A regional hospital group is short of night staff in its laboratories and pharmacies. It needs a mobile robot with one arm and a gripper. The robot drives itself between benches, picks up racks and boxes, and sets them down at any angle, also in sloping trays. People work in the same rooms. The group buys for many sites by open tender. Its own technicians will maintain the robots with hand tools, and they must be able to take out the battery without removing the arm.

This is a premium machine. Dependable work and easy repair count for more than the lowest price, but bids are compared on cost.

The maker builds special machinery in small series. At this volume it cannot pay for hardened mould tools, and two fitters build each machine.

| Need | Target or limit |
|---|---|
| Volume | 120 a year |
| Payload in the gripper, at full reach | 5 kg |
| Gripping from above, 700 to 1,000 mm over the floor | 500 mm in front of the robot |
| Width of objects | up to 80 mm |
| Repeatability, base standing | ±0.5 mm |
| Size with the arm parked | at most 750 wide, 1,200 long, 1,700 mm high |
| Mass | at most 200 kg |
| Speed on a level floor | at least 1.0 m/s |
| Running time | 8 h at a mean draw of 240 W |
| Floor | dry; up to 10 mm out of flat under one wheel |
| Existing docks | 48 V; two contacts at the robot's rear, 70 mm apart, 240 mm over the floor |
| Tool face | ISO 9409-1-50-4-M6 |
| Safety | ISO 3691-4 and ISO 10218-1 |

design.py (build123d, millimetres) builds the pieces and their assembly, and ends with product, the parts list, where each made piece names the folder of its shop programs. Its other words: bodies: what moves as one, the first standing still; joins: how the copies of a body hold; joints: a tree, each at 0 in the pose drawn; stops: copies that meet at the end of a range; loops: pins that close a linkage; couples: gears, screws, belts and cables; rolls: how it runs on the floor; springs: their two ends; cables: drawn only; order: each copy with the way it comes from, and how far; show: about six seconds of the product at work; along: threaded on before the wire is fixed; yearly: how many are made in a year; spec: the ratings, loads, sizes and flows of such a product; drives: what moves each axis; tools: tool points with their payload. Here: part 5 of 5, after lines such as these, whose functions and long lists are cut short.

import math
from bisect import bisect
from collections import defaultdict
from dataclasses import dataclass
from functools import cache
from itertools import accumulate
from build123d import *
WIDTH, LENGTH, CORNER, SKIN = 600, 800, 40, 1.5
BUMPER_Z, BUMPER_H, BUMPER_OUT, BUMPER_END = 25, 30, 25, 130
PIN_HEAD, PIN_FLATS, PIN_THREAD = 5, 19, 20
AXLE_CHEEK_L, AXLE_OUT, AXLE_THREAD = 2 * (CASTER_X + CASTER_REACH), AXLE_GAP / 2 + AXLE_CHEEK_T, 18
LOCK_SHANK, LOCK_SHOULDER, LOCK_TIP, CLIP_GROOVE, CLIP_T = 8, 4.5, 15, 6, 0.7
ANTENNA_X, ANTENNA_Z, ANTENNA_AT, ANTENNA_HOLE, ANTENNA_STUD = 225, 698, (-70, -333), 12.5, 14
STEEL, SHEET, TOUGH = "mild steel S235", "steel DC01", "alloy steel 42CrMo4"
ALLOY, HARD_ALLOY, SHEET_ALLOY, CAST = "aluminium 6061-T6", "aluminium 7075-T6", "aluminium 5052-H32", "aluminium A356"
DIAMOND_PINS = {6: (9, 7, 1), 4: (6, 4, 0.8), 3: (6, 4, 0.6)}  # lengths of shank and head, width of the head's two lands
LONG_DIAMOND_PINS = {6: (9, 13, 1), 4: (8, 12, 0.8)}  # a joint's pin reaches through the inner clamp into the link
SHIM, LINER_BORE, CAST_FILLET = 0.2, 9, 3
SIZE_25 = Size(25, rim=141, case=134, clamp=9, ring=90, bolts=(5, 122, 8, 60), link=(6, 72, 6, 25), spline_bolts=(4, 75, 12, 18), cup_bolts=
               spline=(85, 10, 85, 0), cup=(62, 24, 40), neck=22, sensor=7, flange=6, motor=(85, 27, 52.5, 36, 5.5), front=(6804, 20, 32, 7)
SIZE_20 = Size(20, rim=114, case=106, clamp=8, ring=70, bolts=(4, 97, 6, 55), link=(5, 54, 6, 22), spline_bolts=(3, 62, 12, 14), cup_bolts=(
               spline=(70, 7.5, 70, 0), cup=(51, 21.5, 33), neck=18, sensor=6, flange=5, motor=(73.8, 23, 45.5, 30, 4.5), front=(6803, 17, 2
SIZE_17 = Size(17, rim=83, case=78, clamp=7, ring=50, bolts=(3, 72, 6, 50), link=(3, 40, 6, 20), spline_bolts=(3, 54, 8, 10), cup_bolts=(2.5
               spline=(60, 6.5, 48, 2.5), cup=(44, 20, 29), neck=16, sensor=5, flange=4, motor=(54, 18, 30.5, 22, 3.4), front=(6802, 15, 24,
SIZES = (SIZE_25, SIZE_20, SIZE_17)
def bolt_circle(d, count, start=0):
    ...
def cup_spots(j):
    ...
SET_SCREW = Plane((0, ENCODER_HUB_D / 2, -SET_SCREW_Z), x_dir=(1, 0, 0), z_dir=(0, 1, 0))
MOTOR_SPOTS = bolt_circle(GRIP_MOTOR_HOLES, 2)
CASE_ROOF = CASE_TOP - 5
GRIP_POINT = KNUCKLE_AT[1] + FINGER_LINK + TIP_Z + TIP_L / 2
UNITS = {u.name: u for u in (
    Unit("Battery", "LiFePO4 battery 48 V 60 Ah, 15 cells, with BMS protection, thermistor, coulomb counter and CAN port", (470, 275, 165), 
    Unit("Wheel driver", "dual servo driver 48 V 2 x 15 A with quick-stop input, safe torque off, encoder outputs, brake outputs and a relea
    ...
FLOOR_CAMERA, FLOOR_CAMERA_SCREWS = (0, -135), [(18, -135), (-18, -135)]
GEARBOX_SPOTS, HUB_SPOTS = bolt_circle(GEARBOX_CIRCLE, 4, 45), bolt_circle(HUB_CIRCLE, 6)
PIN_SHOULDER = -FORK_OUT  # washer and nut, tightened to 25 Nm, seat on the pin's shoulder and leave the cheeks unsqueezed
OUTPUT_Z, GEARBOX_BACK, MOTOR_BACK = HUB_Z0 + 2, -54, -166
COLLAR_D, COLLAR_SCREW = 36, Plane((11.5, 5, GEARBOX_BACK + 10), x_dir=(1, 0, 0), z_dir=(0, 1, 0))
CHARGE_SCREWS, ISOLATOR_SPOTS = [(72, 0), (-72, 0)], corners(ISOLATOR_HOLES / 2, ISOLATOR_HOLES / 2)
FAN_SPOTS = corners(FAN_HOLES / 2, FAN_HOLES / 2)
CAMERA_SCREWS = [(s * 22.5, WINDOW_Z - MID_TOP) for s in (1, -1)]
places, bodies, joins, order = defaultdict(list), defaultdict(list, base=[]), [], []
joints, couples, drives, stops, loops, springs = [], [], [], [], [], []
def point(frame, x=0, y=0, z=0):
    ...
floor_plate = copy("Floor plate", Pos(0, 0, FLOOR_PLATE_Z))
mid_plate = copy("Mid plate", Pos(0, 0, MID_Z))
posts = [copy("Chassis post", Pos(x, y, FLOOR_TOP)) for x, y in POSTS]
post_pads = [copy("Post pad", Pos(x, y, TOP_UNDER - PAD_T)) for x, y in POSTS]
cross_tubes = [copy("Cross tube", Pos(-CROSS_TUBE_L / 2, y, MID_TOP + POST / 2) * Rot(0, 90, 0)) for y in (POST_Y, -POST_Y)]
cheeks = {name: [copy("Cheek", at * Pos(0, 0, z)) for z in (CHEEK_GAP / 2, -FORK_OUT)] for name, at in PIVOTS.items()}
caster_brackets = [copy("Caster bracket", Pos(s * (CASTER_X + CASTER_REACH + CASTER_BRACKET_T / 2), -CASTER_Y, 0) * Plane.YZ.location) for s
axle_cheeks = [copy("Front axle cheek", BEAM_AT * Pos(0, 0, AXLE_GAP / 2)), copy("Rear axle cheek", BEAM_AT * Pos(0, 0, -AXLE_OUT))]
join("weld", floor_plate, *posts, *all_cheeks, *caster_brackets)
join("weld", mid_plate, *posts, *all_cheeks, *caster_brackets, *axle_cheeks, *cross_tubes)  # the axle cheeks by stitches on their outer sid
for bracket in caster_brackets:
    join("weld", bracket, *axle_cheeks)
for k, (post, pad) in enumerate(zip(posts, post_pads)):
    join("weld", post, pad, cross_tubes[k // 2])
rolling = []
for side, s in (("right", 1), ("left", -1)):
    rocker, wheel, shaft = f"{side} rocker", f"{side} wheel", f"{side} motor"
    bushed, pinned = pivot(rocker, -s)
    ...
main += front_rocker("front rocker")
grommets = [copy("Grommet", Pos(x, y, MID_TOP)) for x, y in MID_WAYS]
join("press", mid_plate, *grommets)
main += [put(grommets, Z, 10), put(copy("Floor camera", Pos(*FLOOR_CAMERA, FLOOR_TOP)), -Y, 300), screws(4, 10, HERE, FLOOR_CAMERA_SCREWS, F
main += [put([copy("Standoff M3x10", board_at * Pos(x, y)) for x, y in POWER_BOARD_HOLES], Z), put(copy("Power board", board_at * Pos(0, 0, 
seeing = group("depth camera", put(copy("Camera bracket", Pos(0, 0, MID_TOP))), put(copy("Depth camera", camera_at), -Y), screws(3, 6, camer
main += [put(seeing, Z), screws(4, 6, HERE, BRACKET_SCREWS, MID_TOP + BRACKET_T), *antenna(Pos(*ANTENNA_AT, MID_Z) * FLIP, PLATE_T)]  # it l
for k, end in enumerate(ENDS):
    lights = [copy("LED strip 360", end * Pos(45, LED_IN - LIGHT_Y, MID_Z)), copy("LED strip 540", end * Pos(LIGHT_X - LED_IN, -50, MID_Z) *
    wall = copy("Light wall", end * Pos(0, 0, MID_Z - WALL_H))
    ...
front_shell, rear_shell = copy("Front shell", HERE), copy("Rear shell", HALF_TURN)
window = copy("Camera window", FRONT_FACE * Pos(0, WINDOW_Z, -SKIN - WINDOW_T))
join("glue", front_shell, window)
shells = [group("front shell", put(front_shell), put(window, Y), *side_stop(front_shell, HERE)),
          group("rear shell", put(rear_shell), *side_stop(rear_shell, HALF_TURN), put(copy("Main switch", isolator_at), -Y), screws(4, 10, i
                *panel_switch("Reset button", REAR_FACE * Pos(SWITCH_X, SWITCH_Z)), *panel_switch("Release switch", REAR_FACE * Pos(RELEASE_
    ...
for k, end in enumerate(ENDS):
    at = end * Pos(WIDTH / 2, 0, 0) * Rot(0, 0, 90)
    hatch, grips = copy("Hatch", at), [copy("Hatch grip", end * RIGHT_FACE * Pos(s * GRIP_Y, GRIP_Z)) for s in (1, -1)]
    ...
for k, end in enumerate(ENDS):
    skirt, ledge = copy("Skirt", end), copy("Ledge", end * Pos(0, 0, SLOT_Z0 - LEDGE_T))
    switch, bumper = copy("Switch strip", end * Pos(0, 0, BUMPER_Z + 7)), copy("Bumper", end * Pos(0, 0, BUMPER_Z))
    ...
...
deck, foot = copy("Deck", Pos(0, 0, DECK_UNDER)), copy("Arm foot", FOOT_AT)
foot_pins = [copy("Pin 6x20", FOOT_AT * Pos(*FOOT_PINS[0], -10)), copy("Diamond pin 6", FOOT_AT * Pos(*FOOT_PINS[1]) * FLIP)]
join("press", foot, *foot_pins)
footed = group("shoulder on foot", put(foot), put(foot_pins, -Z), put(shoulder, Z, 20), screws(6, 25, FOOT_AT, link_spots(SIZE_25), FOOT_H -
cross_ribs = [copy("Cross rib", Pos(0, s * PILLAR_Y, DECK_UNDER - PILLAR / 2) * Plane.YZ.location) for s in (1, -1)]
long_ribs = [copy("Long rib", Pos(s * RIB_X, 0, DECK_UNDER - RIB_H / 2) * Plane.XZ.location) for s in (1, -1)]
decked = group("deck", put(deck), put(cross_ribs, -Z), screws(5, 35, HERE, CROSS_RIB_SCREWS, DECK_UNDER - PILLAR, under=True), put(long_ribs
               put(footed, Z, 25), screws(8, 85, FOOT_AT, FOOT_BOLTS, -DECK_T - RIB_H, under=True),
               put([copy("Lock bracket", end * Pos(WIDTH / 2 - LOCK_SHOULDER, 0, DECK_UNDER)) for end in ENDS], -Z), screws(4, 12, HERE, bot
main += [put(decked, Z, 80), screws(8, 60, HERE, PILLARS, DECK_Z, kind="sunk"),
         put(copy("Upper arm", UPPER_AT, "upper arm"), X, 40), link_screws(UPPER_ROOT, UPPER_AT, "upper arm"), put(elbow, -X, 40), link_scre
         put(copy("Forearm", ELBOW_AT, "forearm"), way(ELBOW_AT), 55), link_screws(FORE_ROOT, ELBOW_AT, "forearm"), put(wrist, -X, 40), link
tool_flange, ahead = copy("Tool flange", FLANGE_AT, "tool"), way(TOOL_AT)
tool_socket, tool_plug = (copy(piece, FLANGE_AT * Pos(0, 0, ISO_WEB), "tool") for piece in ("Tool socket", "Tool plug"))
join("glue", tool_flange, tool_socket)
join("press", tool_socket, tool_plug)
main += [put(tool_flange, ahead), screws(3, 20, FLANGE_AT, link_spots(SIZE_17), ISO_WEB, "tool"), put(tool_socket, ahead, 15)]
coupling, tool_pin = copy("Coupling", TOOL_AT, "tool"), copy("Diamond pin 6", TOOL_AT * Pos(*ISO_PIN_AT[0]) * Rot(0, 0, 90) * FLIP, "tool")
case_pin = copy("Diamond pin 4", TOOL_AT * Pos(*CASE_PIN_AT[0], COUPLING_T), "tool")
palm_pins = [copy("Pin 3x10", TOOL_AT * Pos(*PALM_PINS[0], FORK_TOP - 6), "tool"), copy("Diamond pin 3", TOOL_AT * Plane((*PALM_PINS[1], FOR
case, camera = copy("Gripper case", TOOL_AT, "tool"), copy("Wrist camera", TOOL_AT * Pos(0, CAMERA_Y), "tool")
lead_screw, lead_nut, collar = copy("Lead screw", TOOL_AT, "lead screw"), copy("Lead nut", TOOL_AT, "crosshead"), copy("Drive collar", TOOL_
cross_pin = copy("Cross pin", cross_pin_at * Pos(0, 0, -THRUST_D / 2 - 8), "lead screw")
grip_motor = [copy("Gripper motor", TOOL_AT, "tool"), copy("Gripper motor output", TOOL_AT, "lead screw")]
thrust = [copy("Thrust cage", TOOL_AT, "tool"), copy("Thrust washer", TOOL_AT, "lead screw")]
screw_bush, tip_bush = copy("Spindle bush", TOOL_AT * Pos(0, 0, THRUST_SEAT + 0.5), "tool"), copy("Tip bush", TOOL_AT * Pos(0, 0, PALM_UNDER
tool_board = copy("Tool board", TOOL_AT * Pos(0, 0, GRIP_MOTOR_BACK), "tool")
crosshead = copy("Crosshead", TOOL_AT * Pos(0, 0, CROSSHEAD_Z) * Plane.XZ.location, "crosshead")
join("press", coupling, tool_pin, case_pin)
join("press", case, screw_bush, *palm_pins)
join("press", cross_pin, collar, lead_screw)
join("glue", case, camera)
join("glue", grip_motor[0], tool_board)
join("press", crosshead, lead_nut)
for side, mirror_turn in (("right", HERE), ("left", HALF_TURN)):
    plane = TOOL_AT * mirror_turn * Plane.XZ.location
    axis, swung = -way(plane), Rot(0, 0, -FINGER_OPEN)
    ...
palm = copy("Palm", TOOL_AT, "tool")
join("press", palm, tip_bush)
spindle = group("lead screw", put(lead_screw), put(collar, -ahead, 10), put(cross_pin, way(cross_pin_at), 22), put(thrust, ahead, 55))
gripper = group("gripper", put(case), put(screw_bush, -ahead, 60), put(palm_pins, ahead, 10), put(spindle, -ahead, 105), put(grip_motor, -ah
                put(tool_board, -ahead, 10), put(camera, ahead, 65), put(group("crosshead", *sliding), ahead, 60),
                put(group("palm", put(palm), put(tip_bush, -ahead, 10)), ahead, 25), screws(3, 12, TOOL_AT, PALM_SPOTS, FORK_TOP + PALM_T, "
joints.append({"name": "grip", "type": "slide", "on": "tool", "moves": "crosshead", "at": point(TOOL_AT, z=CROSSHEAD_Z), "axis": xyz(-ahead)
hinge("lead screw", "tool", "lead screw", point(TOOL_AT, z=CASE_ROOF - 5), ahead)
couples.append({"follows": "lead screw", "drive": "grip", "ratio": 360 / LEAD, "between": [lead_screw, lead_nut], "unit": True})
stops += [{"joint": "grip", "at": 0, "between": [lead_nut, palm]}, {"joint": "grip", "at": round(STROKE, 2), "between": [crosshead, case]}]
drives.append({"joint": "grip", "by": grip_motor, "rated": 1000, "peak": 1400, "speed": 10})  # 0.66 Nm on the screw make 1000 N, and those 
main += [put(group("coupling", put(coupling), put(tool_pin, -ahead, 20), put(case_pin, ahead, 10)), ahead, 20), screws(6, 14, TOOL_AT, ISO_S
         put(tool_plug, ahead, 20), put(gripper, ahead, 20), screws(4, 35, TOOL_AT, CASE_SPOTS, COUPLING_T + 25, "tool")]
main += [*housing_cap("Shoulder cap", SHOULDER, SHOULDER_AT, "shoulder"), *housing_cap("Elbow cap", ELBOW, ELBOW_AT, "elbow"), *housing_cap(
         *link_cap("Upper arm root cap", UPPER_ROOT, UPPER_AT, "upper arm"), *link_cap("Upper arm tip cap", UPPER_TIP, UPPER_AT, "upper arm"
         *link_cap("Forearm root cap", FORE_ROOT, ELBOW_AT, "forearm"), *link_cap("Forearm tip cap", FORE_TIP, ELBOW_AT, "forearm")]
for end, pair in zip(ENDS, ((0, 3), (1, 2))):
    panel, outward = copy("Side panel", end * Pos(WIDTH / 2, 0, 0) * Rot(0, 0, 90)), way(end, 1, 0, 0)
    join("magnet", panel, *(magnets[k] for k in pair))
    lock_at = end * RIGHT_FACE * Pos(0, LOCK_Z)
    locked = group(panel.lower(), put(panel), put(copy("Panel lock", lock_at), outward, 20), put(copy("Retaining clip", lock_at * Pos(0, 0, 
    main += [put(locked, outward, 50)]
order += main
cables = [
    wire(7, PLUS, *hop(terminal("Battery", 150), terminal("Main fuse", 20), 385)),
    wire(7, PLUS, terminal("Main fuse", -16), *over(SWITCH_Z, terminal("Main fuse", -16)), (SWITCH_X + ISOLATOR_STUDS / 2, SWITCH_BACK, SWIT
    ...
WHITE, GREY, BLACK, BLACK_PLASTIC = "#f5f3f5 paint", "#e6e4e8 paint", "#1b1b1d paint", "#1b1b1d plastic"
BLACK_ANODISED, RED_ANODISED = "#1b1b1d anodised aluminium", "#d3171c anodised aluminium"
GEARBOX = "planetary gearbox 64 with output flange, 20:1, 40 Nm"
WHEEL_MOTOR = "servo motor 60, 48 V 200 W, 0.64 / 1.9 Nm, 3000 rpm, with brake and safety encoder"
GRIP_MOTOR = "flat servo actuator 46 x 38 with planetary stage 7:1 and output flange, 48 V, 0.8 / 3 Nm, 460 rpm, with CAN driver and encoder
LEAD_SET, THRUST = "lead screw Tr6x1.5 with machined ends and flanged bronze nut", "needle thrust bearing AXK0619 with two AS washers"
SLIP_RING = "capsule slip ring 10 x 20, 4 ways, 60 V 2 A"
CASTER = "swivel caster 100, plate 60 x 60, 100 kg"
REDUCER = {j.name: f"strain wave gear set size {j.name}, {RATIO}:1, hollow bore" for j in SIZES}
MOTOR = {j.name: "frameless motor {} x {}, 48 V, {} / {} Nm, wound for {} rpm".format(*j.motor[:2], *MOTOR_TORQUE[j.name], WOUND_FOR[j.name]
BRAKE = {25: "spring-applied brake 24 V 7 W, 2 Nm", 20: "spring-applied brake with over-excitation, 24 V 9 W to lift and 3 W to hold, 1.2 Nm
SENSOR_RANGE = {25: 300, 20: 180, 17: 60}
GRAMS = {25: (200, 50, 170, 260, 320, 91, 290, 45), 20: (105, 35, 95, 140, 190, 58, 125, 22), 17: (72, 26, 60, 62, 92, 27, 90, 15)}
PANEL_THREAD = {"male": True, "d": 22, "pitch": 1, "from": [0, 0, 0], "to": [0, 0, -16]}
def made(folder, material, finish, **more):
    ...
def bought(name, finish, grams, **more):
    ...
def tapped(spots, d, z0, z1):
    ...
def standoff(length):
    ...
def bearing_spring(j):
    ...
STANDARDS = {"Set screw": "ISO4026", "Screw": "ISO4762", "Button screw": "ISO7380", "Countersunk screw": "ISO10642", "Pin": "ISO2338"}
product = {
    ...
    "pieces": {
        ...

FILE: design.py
        "Axle bolt": bought("shoulder screw ISO 7379 16 x 80, M12", "blackened steel", 175, threads=[{"male": True, "d": 12, "pitch": 1.75, "from": [0, 0, -AXLE_OUT], "to": [0, 0, -AXLE_OUT - AXLE_THREAD]}]),
        "Damper pad": bought("friction pad 22 x 8, moulded brake lining", "#5a4a3a plastic", 6, material="bakelite"),
        "Damper spring": made("damper_spring", "spring steel", "blackened steel"),
        "Damper seat": made("damper_seat", STEEL, "zinc steel"),
        "Side rocker": made("side_rocker", ALLOY, "aluminium"),
        "Caster arm": made("caster_arm", STEEL, "zinc steel"),
        "Pivot pin": made("pivot_pin", "steel C45", "blackened steel", threads=[{"male": True, "d": 12, "pitch": 1.75, "from": [0, 0, PIN_SHOULDER - 2], "to": [0, 0, PIN_SHOULDER - PIN_THREAD]}]),
        "Pivot bush": bought("flanged solid bronze bush 16 x 20, faced to 9.5", "bronze", 12, material="phosphor bronze"),
        "Stop sleeve": made("stop_sleeve", STEEL, "zinc steel"),
        "Wheel hub": made("wheel_hub", ALLOY, "aluminium"),
        "Tyre": bought("polyurethane tyre 150 x 42, for bonding", "#d9822b plastic", 260, material="TPU"),
        "Gearbox case": bought(GEARBOX, "aluminium", 750, threads=tapped(GEARBOX_SPOTS, 4, 0, -7) + tapped(bolt_circle(70, 4, 45), 4, GEARBOX_BACK, GEARBOX_BACK + 10)),
        "Gearbox output": bought(GEARBOX, "steel", 450, threads=tapped(HUB_SPOTS, 5, OUTPUT_Z, OUTPUT_Z - 9)),
        "Gearbox input": bought(GEARBOX, "steel", 110, threads=[{"male": False, "d": 4, "pitch": 0.7, "from": point(COLLAR_SCREW.location, z=-5.5), "to": point(COLLAR_SCREW.location, z=-17)}]),
        "Wheel motor": bought(WHEEL_MOTOR, "black paint", 1380),
        "Wheel motor shaft": bought(WHEEL_MOTOR, "steel", 100),
        "Caster plate": bought(CASTER, "zinc steel", 170),
        "Caster fork": bought(CASTER, "zinc steel", 200),
        "Caster wheel": bought(CASTER, "dark grey plastic", 240),
        "Skirt": made("skirt", SHEET, WHITE),
        "Ledge": made("ledge", SHEET, WHITE),
        "Bumper": made("bumper", "foam", "black rubber"),
        "Switch strip": bought("ribbon safety switch 14 x 4 x 1100, four-wire, 24 V", "#d8c21a rubber", 90, material="rubber EPDM"),
        "Light wall": made("light_wall", "acrylic", "#8f9dff plastic"),
        "Bay wall": made("bay_wall", SHEET, "#9a969e paint"),
        "Wall block": made("wall_block", ALLOY, "aluminium"),
        "LED strip 360": bought("RGB LED strip 24 V 5 W, 360 long", "#4d6bff plastic", 12),
        "LED strip 540": bought("RGB LED strip 24 V 8 W, 540 long", "#4d6bff plastic", 16),
        "Front shell": made("front_shell", SHEET, WHITE),
        "Shell bracket": made("shell_bracket", STEEL, "zinc steel"),
        "Rear shell": made("rear_shell", SHEET, WHITE),
        "Hatch": made("hatch", SHEET, WHITE),
        "Hatch hook": made("hatch_hook", SHEET, WHITE),
        "Hatch grip": made("hatch_grip", "PA12", BLACK_PLASTIC),
        "Camera window": made("camera_window", "acrylic", "#0c0c10 plastic"),
        "Charge block": made("charge_block", "PA12", BLACK_PLASTIC),
        "Charge contact": made("charge_contact", "copper", "copper"),
        "Contact washer": bought("copper washer 5.3 x 15 x 1.2, tinned", "copper", 1.7, material="copper"),
        "Cable lug": bought("tubular cable lug 6 mm2, M5, tinned", "copper", 2.5, material="copper"),
        "Spring washer": bought("conical spring washer DIN 6796 for M5, pressed flat", "zinc steel", 0.7, material="spring steel"),
        "Main switch": bought("battery isolator switch 68 x 68, 58 V 100 A DC, with two M8 studs", "black plastic", 270, threads=tapped(ISOLATOR_SPOTS, 4, 0, -12)),
        "Stop button": bought("emergency stop button 22 mm, 40 mm head, 2 NC, 24 V", "#d81e1e plastic", 60, threads=[PANEL_THREAD]),
        "Reset button": bought("illuminated push button 22 mm, 1 NO, 24 V", "#2a5fc0 plastic", 35, threads=[PANEL_THREAD]),
        "Release switch": bought("selector switch 22 mm, three positions, sprung back from one, 2 NO, 24 V", "black plastic", 45, threads=[PANEL_THREAD]),
        "Sounder": bought("panel sounder 22 mm, 85 dB, 24 V 1 W", "black plastic", 25, threads=[PANEL_THREAD]),
        "Network socket": bought("panel coupler 22 mm, RJ45", "black plastic", 20, threads=[PANEL_THREAD]),
        "Antenna": bought("screw-mount antenna 30 x 20, 2.4 and 5 GHz", "black plastic", 25, threads=[{"male": True, "d": 12, "pitch": 1, "from": [0, 0, 0], "to": [0, 0, -ANTENNA_STUD]}]),
        "Antenna nut": bought("panel nut M12x1", "zinc steel", 3, threads=[{"male": False, "d": 12, "pitch": 1, "from": [0, 0, 0], "to": [0, 0, 3]}]),
        "Switch nut": bought("panel nut M22x1", "black plastic", 4, threads=[{"male": False, "d": 22, "pitch": 1, "from": [0, 0, 0], "to": [0, 0, 5]}]),
        "Stop well": made("stop_well", "PA12", WHITE),
        "Stop plate": made("stop_plate", SHEET, "#9b9b9f paint"),
        "Scanner": bought("safety laser scanner 270 deg, 24 V 4 W", "#101014 plastic", 260),
        "Depth camera": bought("depth camera 90 x 25 x 25, USB 5 V 3 W", "dark grey paint", 75, threads=tapped([(x, 0) for x, _ in CAMERA_SCREWS], 3, 0, 5)),
        "Camera bracket": made("camera_bracket", SHEET, "zinc steel"),
        "Floor camera": bought("floor code camera 12 V 3 W", "black paint", 150, threads=tapped([(x, 0) for x, _ in FLOOR_CAMERA_SCREWS], 4, 0, 8)),
        "Power board": made("power_board", "FR4", "green plastic"),
        "Top plate": made("top_plate", ALLOY, BLACK_ANODISED),
        "Grommet": bought("cable grommet 14 x 18", "black rubber", 1, material="rubber EPDM"),
        "Magnet": {"bought": "MAGNET 12x3"},
        "Pillar": made("pillar", ALLOY, "aluminium"),
        "Cross rib": made("cross_rib", ALLOY, "aluminium"),
        "Long rib": made("long_rib", ALLOY, "aluminium"),
        "Shelf": made("shelf", SHEET_ALLOY, "aluminium"),
        "Cabinet front": made("cabinet_front", SHEET, WHITE),
        "Cabinet rear": made("cabinet_rear", SHEET, WHITE),
        "Side panel": made("side_panel", SHEET, WHITE),
        "Panel lock": bought("captive keyed panel screw lock M6", "#55555a paint", 13, threads=[{"male": True, "d": 6, "pitch": 1, "from": [0, 0, -LOCK_SHOULDER], "to": [0, 0, -LOCK_TIP]}]),
        "Retaining clip": {"bought": f"DIN6799 {CLIP_GROOVE}"},
        "Lock bracket": made("lock_bracket", STEEL, "zinc steel"),
        "Fan": bought("fan 80 x 25 with finger guard, 24 V 2 W", "black plastic", 90, threads=tapped(FAN_SPOTS, 4, 0, -25)),
        "Deck": made("deck", ALLOY, "#85878c anodised aluminium"),
        "Arm foot": made("arm_foot", ALLOY, "aluminium"),
        "Shoulder housing": made("shoulder_housing", CAST, WHITE),
        "Elbow housing": made("elbow_housing", CAST, WHITE),
        "Wrist housing": made("wrist_housing", CAST, WHITE),
        "Upper arm": made("upper_arm", CAST, WHITE),
        "Forearm": made("forearm", CAST, WHITE),
        "Shoulder cap": made("shoulder_cap", "PA12", BLACK),
        "Elbow cap": made("elbow_cap", "PA12", BLACK),
        "Wrist cap": made("wrist_cap", "PA12", BLACK),
        "Shoulder cap gasket": bought("self-adhesive foam tape 2 x 1.8, cut for the shoulder", "black rubber", 0.3, material="foam"),
        "Elbow cap gasket": bought("self-adhesive foam tape 2 x 1.8, cut for the elbow", "black rubber", 0.25, material="foam"),
        "Wrist cap gasket": bought("self-adhesive foam tape 2 x 1.8, cut for the wrist", "black rubber", 0.2, material="foam"),
        "Upper arm root cap": made("upper_arm_root_cap", "PA12", BLACK),
        "Upper arm tip cap": made("upper_arm_tip_cap", "PA12", BLACK),
        "Forearm root cap": made("forearm_root_cap", "PA12", BLACK),
        "Forearm tip cap": made("forearm_tip_cap", "PA12", BLACK),
        "Roll ring": made("roll_ring", ALLOY, "aluminium"),
        "Tool flange": made("tool_flange", HARD_ALLOY, "aluminium"),
        "Tool socket": bought("sealed panel socket, 4 ways, keyed, 60 V 2 A", "black plastic", 2),
        "Tool plug": bought("push-in plug, 4 ways, keyed, 60 V 2 A", "black plastic", 1),
        "Outer clamp 25": made("outer_clamp_25", HARD_ALLOY, "aluminium"),
        "Outer clamp 20": made("outer_clamp_20", HARD_ALLOY, "aluminium"),
        "Outer clamp 17": made("outer_clamp_17", HARD_ALLOY, "aluminium"),
        "Inner clamp 25": made("inner_clamp_25", HARD_ALLOY, "#6f7074 anodised aluminium"),
        "Inner clamp 20": made("inner_clamp_20", HARD_ALLOY, "#6f7074 anodised aluminium"),
        "Inner clamp 17": made("inner_clamp_17", HARD_ALLOY, "#6f7074 anodised aluminium"),
        "Output flange 25": made("output_flange_25", TOUGH, "steel"),
        "Output flange 20": made("output_flange_20", TOUGH, "steel"),
        "Output flange 17": made("output_flange_17", TOUGH, "steel"),
        "Output housing 25": made("output_housing_25", ALLOY, "aluminium"),
        "Output housing 20": made("output_housing_20", ALLOY, "aluminium"),
        "Output housing 17": made("output_housing_17", ALLOY, "aluminium"),
        "Motor housing 25": made("motor_housing_25", ALLOY, "aluminium"),
        "Motor housing 20": made("motor_housing_20", ALLOY, "aluminium"),
        "Motor housing 17": made("motor_housing_17", ALLOY, "aluminium"),
        "Rotor shaft 25": made("rotor_shaft_25", TOUGH, "steel"),
        "Rotor shaft 20": made("rotor_shaft_20", TOUGH, "steel"),
        "Rotor shaft 17": made("rotor_shaft_17", TOUGH, "steel"),
        "Hollow shaft 25": made("hollow_shaft_25", "stainless steel 304", "stainless steel"),
        "Hollow shaft 20": made("hollow_shaft_20", "stainless steel 304", "stainless steel"),
        "Hollow shaft 17": made("hollow_shaft_17", "stainless steel 304", "stainless steel"),
        "Driver board 25": made("driver_board_25", "FR4", "green plastic"),
        "Driver board 20": made("driver_board_20", "FR4", "green plastic"),
        "Driver board 17": made("driver_board_17", "FR4", "green plastic"),
        "Roller bearing inner 25": bought(f"crossed roller bearing RA{SIZE_25.ring}08", "steel", round(0.95 * SIZE_25.ring)),
        "Roller bearing inner 20": bought(f"crossed roller bearing RA{SIZE_20.ring}08", "steel", round(0.95 * SIZE_20.ring)),
        "Roller bearing inner 17": bought(f"crossed roller bearing RA{SIZE_17.ring}08", "steel", round(0.95 * SIZE_17.ring)),
        "Roller bearing outer 25": bought(f"crossed roller bearing RA{SIZE_25.ring}08", "steel", round(1.0 * SIZE_25.ring)),
        "Roller bearing outer 20": bought(f"crossed roller bearing RA{SIZE_20.ring}08", "steel", round(1.0 * SIZE_20.ring)),
        "Roller bearing outer 17": bought(f"crossed roller bearing RA{SIZE_17.ring}08", "steel", round(1.0 * SIZE_17.ring)),
        "Lip seal 25": bought(f"lip seal {SIZE_25.ring + 5} x {SIZE_25.ring + 11} x 3.5", "black rubber", 3, material="rubber NBR"),
        "Lip seal 20": bought(f"lip seal {SIZE_20.ring + 5} x {SIZE_20.ring + 11} x 3.5", "black rubber", 3, material="rubber NBR"),
        "Lip seal 17": bought(f"lip seal {SIZE_17.ring + 5} x {SIZE_17.ring + 11} x 3.5", "black rubber", 3, material="rubber NBR"),
        "Shaft seal 25": bought(f"shaft seal {SIZE_25.neck} x {SIZE_25.neck + 4} x 3", "black rubber", 1, material="rubber NBR"),
        "Shaft seal 20": bought(f"shaft seal {SIZE_20.neck} x {SIZE_20.neck + 4} x 3", "black rubber", 1, material="rubber NBR"),
        "Shaft seal 17": bought(f"shaft seal {SIZE_17.neck} x {SIZE_17.neck + 4} x 3", "black rubber", 1, material="rubber NBR"),
        "Circular spline 25": bought(REDUCER[25], "steel", GRAMS[25][0], material="steel"),
        "Circular spline 20": bought(REDUCER[20], "steel", GRAMS[20][0], material="steel"),
        "Circular spline 17": bought(REDUCER[17], "steel", GRAMS[17][0], material="steel"),
        "Flexspline 25": bought(REDUCER[25], "steel", GRAMS[25][1], material="steel"),
        "Flexspline 20": bought(REDUCER[20], "steel", GRAMS[20][1], material="steel"),
        "Flexspline 17": bought(REDUCER[17], "steel", GRAMS[17][1], material="steel"),
        "Wave generator 25": bought(REDUCER[25], "steel", GRAMS[25][2], material="steel"),
        "Wave generator 20": bought(REDUCER[20], "steel", GRAMS[20][2], material="steel"),
        "Wave generator 17": bought(REDUCER[17], "steel", GRAMS[17][2], material="steel"),
        "Friction shim 25": bought(f"diamond-coated friction shim {SIZE_25.cup[2] - 0.5} x {SIZE_25.neck + 1} x {SHIM}", "steel", round(SIZE_25.cup[2] ** 2 / 1600, 1), material="steel"),
        "Friction shim 20": bought(f"diamond-coated friction shim {SIZE_20.cup[2] - 0.5} x {SIZE_20.neck + 1} x {SHIM}", "steel", round(SIZE_20.cup[2] ** 2 / 1600, 1), material="steel"),
        "Friction shim 17": bought(f"diamond-coated friction shim {SIZE_17.cup[2] - 0.5} x {SIZE_17.neck + 1} x {SHIM}", "steel", round(SIZE_17.cup[2] ** 2 / 1600, 1), material="steel"),
        "Cable liner 25": bought(f"polyamide tube 9.8 x 9, cut for size {SIZE_25.name}", "white plastic", 1.3, material="PA6"),
        "Cable liner 20": bought(f"polyamide tube 9.8 x 9, cut for size {SIZE_20.name}", "white plastic", 1.3, material="PA6"),
        "Cable liner 17": bought(f"polyamide tube 9.8 x 9, cut for size {SIZE_17.name}", "white plastic", 1.3, material="PA6"),
        "Torque sensor 25": bought(f"joint torque sensor {SENSOR_RANGE[25]} Nm, 350 ohm bridge", "#b9a36a paint", GRAMS[25][3], threads=tapped(cup_spots(SIZE_25), SIZE_25.cup_bolts[0], SIZE_25.z_cup_seat, SIZE_25.z_motor)),
        "Torque sensor 20": bought(f"joint torque sensor {SENSOR_RANGE[20]} Nm, 350 ohm bridge", "#b9a36a paint", GRAMS[20][3], threads=tapped(cup_spots(SIZE_20), SIZE_20.cup_bolts[0], SIZE_20.z_cup_seat, SIZE_20.z_motor)),
        "Torque sensor 17": bought(f"joint torque sensor {SENSOR_RANGE[17]} Nm, 350 ohm bridge", "#b9a36a paint", GRAMS[17][3], threads=tapped(cup_spots(SIZE_17), SIZE_17.cup_bolts[0], SIZE_17.z_cup_seat, SIZE_17.z_motor)),
        "Stator 25": bought(MOTOR[25], "copper", GRAMS[25][4]),
        "Stator 20": bought(MOTOR[20], "copper", GRAMS[20][4]),
        "Stator 17": bought(MOTOR[17], "copper", GRAMS[17][4]),
        "Rotor 25": bought(MOTOR[25], "blackened steel", GRAMS[25][5]),
        "Rotor 20": bought(MOTOR[20], "blackened steel", GRAMS[20][5]),
        "Rotor 17": bought(MOTOR[17], "blackened steel", GRAMS[17][5]),
        "Brake body 25": bought(BRAKE[25], "blackened steel", GRAMS[25][6]),
        "Brake body 20": bought(BRAKE[20], "blackened steel", GRAMS[20][6]),
        "Brake body 17": bought(BRAKE[17], "blackened steel", GRAMS[17][6]),
        "Brake disc 25": bought(BRAKE[25], "steel", GRAMS[25][7]),
        "Brake disc 20": bought(BRAKE[20], "steel", GRAMS[20][7]),
        "Brake disc 17": bought(BRAKE[17], "steel", GRAMS[17][7]),
        "Bearing 6805 inner": {"bought": "BEARING 6805"},
        "Bearing 6805 outer": {"bought": "BEARING 6805"},
        "Bearing 6804 inner": {"bought": "BEARING 6804"},
        "Bearing 6804 outer": {"bought": "BEARING 6804"},
        "Bearing 6803 inner": {"bought": "BEARING 6803"},
        "Bearing 6803 outer": {"bought": "BEARING 6803"},
        "Bearing 6802 inner": {"bought": "BEARING 6802"},
        "Bearing 6802 outer": {"bought": "BEARING 6802"},
        **{f"Bearing spring {j.name}": bearing_spring(j) for j in SIZES},
        "Motor encoder ring": bought("magnetic nonius encoder ring 29 x 15 x 2.5, 32 / 31 pole pairs, on a steel carrier", "#4a3526 plastic", 8),
        "Output encoder ring": bought("magnetic nonius encoder ring 29, 32 / 31 pole pairs, on a steel hub with bore 12", "#4a3526 plastic", 16,
                                      threads=[{"male": False, "d": 3, "pitch": 0.5, "from": point(SET_SCREW.location), "to": point(SET_SCREW.location, z=-4)}]),
        "Tube bush": bought("polymer sleeve bush 12 x 13 x 6", "#d8c98a plastic", 1, material="PTFE"),
        "Slip ring": bought(SLIP_RING, "black plastic", 3),
        "Slip ring stub": bought(SLIP_RING, "black plastic", 1),
        "Slip ring stay": made("slip_ring_stay", SHEET, "zinc steel"),
        "Coupling": made("coupling", ALLOY, BLACK_ANODISED),
        "Gripper case": made("gripper_case", ALLOY, BLACK_ANODISED),
        "Crosshead": made("crosshead", "steel C45", "blackened steel"),
        "Palm": made("palm", ALLOY, RED_ANODISED),
        "Knuckle": made("knuckle", HARD_ALLOY, BLACK_ANODISED),
        "Finger link": made("finger_link", HARD_ALLOY, BLACK_ANODISED),
        "Finger": made("finger", ALLOY, BLACK_ANODISED),
        "Finger tip": made("finger_tip", ALLOY, RED_ANODISED),
        "Finger pad": made("finger_pad", "rubber NBR", "black rubber"),
        "Gripper motor": bought(GRIP_MOTOR, "black paint", 135, threads=tapped(MOTOR_SPOTS, 3, CASE_ROOF, CASE_ROOF - 6)),
        "Gripper motor output": bought(GRIP_MOTOR, "steel", 20),
        "Drive collar": made("drive_collar", "steel C45", "blackened steel"),
        "Cross pin": bought("spring pin ISO 8752 2.5 x 16", "blackened steel", 0.4, material="spring steel"),
        "Thrust cage": bought(THRUST, "steel", 3),
        "Thrust washer": bought(THRUST, "steel", 2),
        "Spindle bush": bought("polymer sleeve bush 6 x 8 x 4", "#d8c98a plastic", 0.2, material="PTFE"),
        "Tip bush": bought("polymer sleeve bush 4 x 5.5 x 6", "#d8c98a plastic", 0.1, material="PTFE"),
        "Lead screw": bought(LEAD_SET, "steel", 10),
        "Lead nut": bought(LEAD_SET, "bronze", 6),
        "Tool board": bought("potted CAN to serial module 20 x 15 x 5 with converter 48 V to 5 V 1.5 W", "black plastic", 3),
        "Wrist camera": bought("code-reading camera 12 mm with serial output, 5 V 1 W", "#15151a plastic", 8),
        **{f"{kind} {d}": bought(f"diamond locating pin, hardened, shank {d} m6 x {shank}, head {d} f7 x {head}", "steel", round(d * d * (shank + head) / 200, 1), material="steel")
           for kind, pins in (("Diamond pin", DIAMOND_PINS), ("Long diamond pin", LONG_DIAMOND_PINS)) for d, (shank, head, _) in pins.items()},
        "Washer M12": {"bought": "ISO7089 M12"},
        "Lock nut M12": {"bought": "ISO7040 M12"},
        "Lock nut M8": {"bought": "ISO7040 M8"},
        "Nut M4": {"bought": "ISO4032 M4"},
        "Nut M3": {"bought": "ISO4032 M3"},
        **{u.name: bought(u.bought, u.finish, u.grams) for u in UNITS.values()},
        **{name: standoff(int(name.split("x")[1])) for name in places if name.startswith("Standoff")},
        **{name: {"bought": f"{STANDARDS[kind]} {size}"} for name in places for kind, _, size in [name.rpartition(" ")] if kind in STANDARDS},
        "Countersunk screw M8x60": {"bought": "ISO10642 M8x60", "finish": "stainless steel"},  # pale, as the deck is
    },
    "bodies": dict(bodies),
    "joins": joins,

    "joints": joints,
    "stops": stops,
    "loops": loops,
    "springs": springs,
    "couples": couples,
    "drives": drives,
    "tools": [{"on": palm, "at": point(TOOL_AT, z=GRIP_POINT), "payload_kg": 5}],  # between the closed pads
    "rolls": {"along": [0, -1, 0], "wheels": rolling},
    "cables": cables,
    "order": order,
    "show": [
        {"move": {"roll": 400}, "seconds": 1.2},
        {"move": {"J1": 50, "J2": 85, "J3": -25, "J5": 30, "J6": 90}, "seconds": 1.5},
        {"move": {"grip": 12}, "seconds": 0.6},
        {"move": {"J1": -130, "J2": 55, "J3": -20, "J4": 40, "J5": 10, "J6": 0}, "seconds": 1.6},
        {"move": {"J1": -175, "J2": 71, "J3": -7, "J4": 0, "J5": 26, "J6": -90}, "seconds": 1},
        {"move": {"grip": 0}, "seconds": 0.5},
        {"move": {"J1": 0, "J2": 0, "J3": 0, "J5": 0, "J6": 0, "roll": 0}, "seconds": 1.6},
    ],
    "spec": {"size": [WIDTH + 2 * BUMPER_OUT, 1065, 1490], "grams": 184000, "volts": VOLTS, "watts": 240, "run_hours": 8, "mates": [[tool_flange, "PCD 50"]]},
}
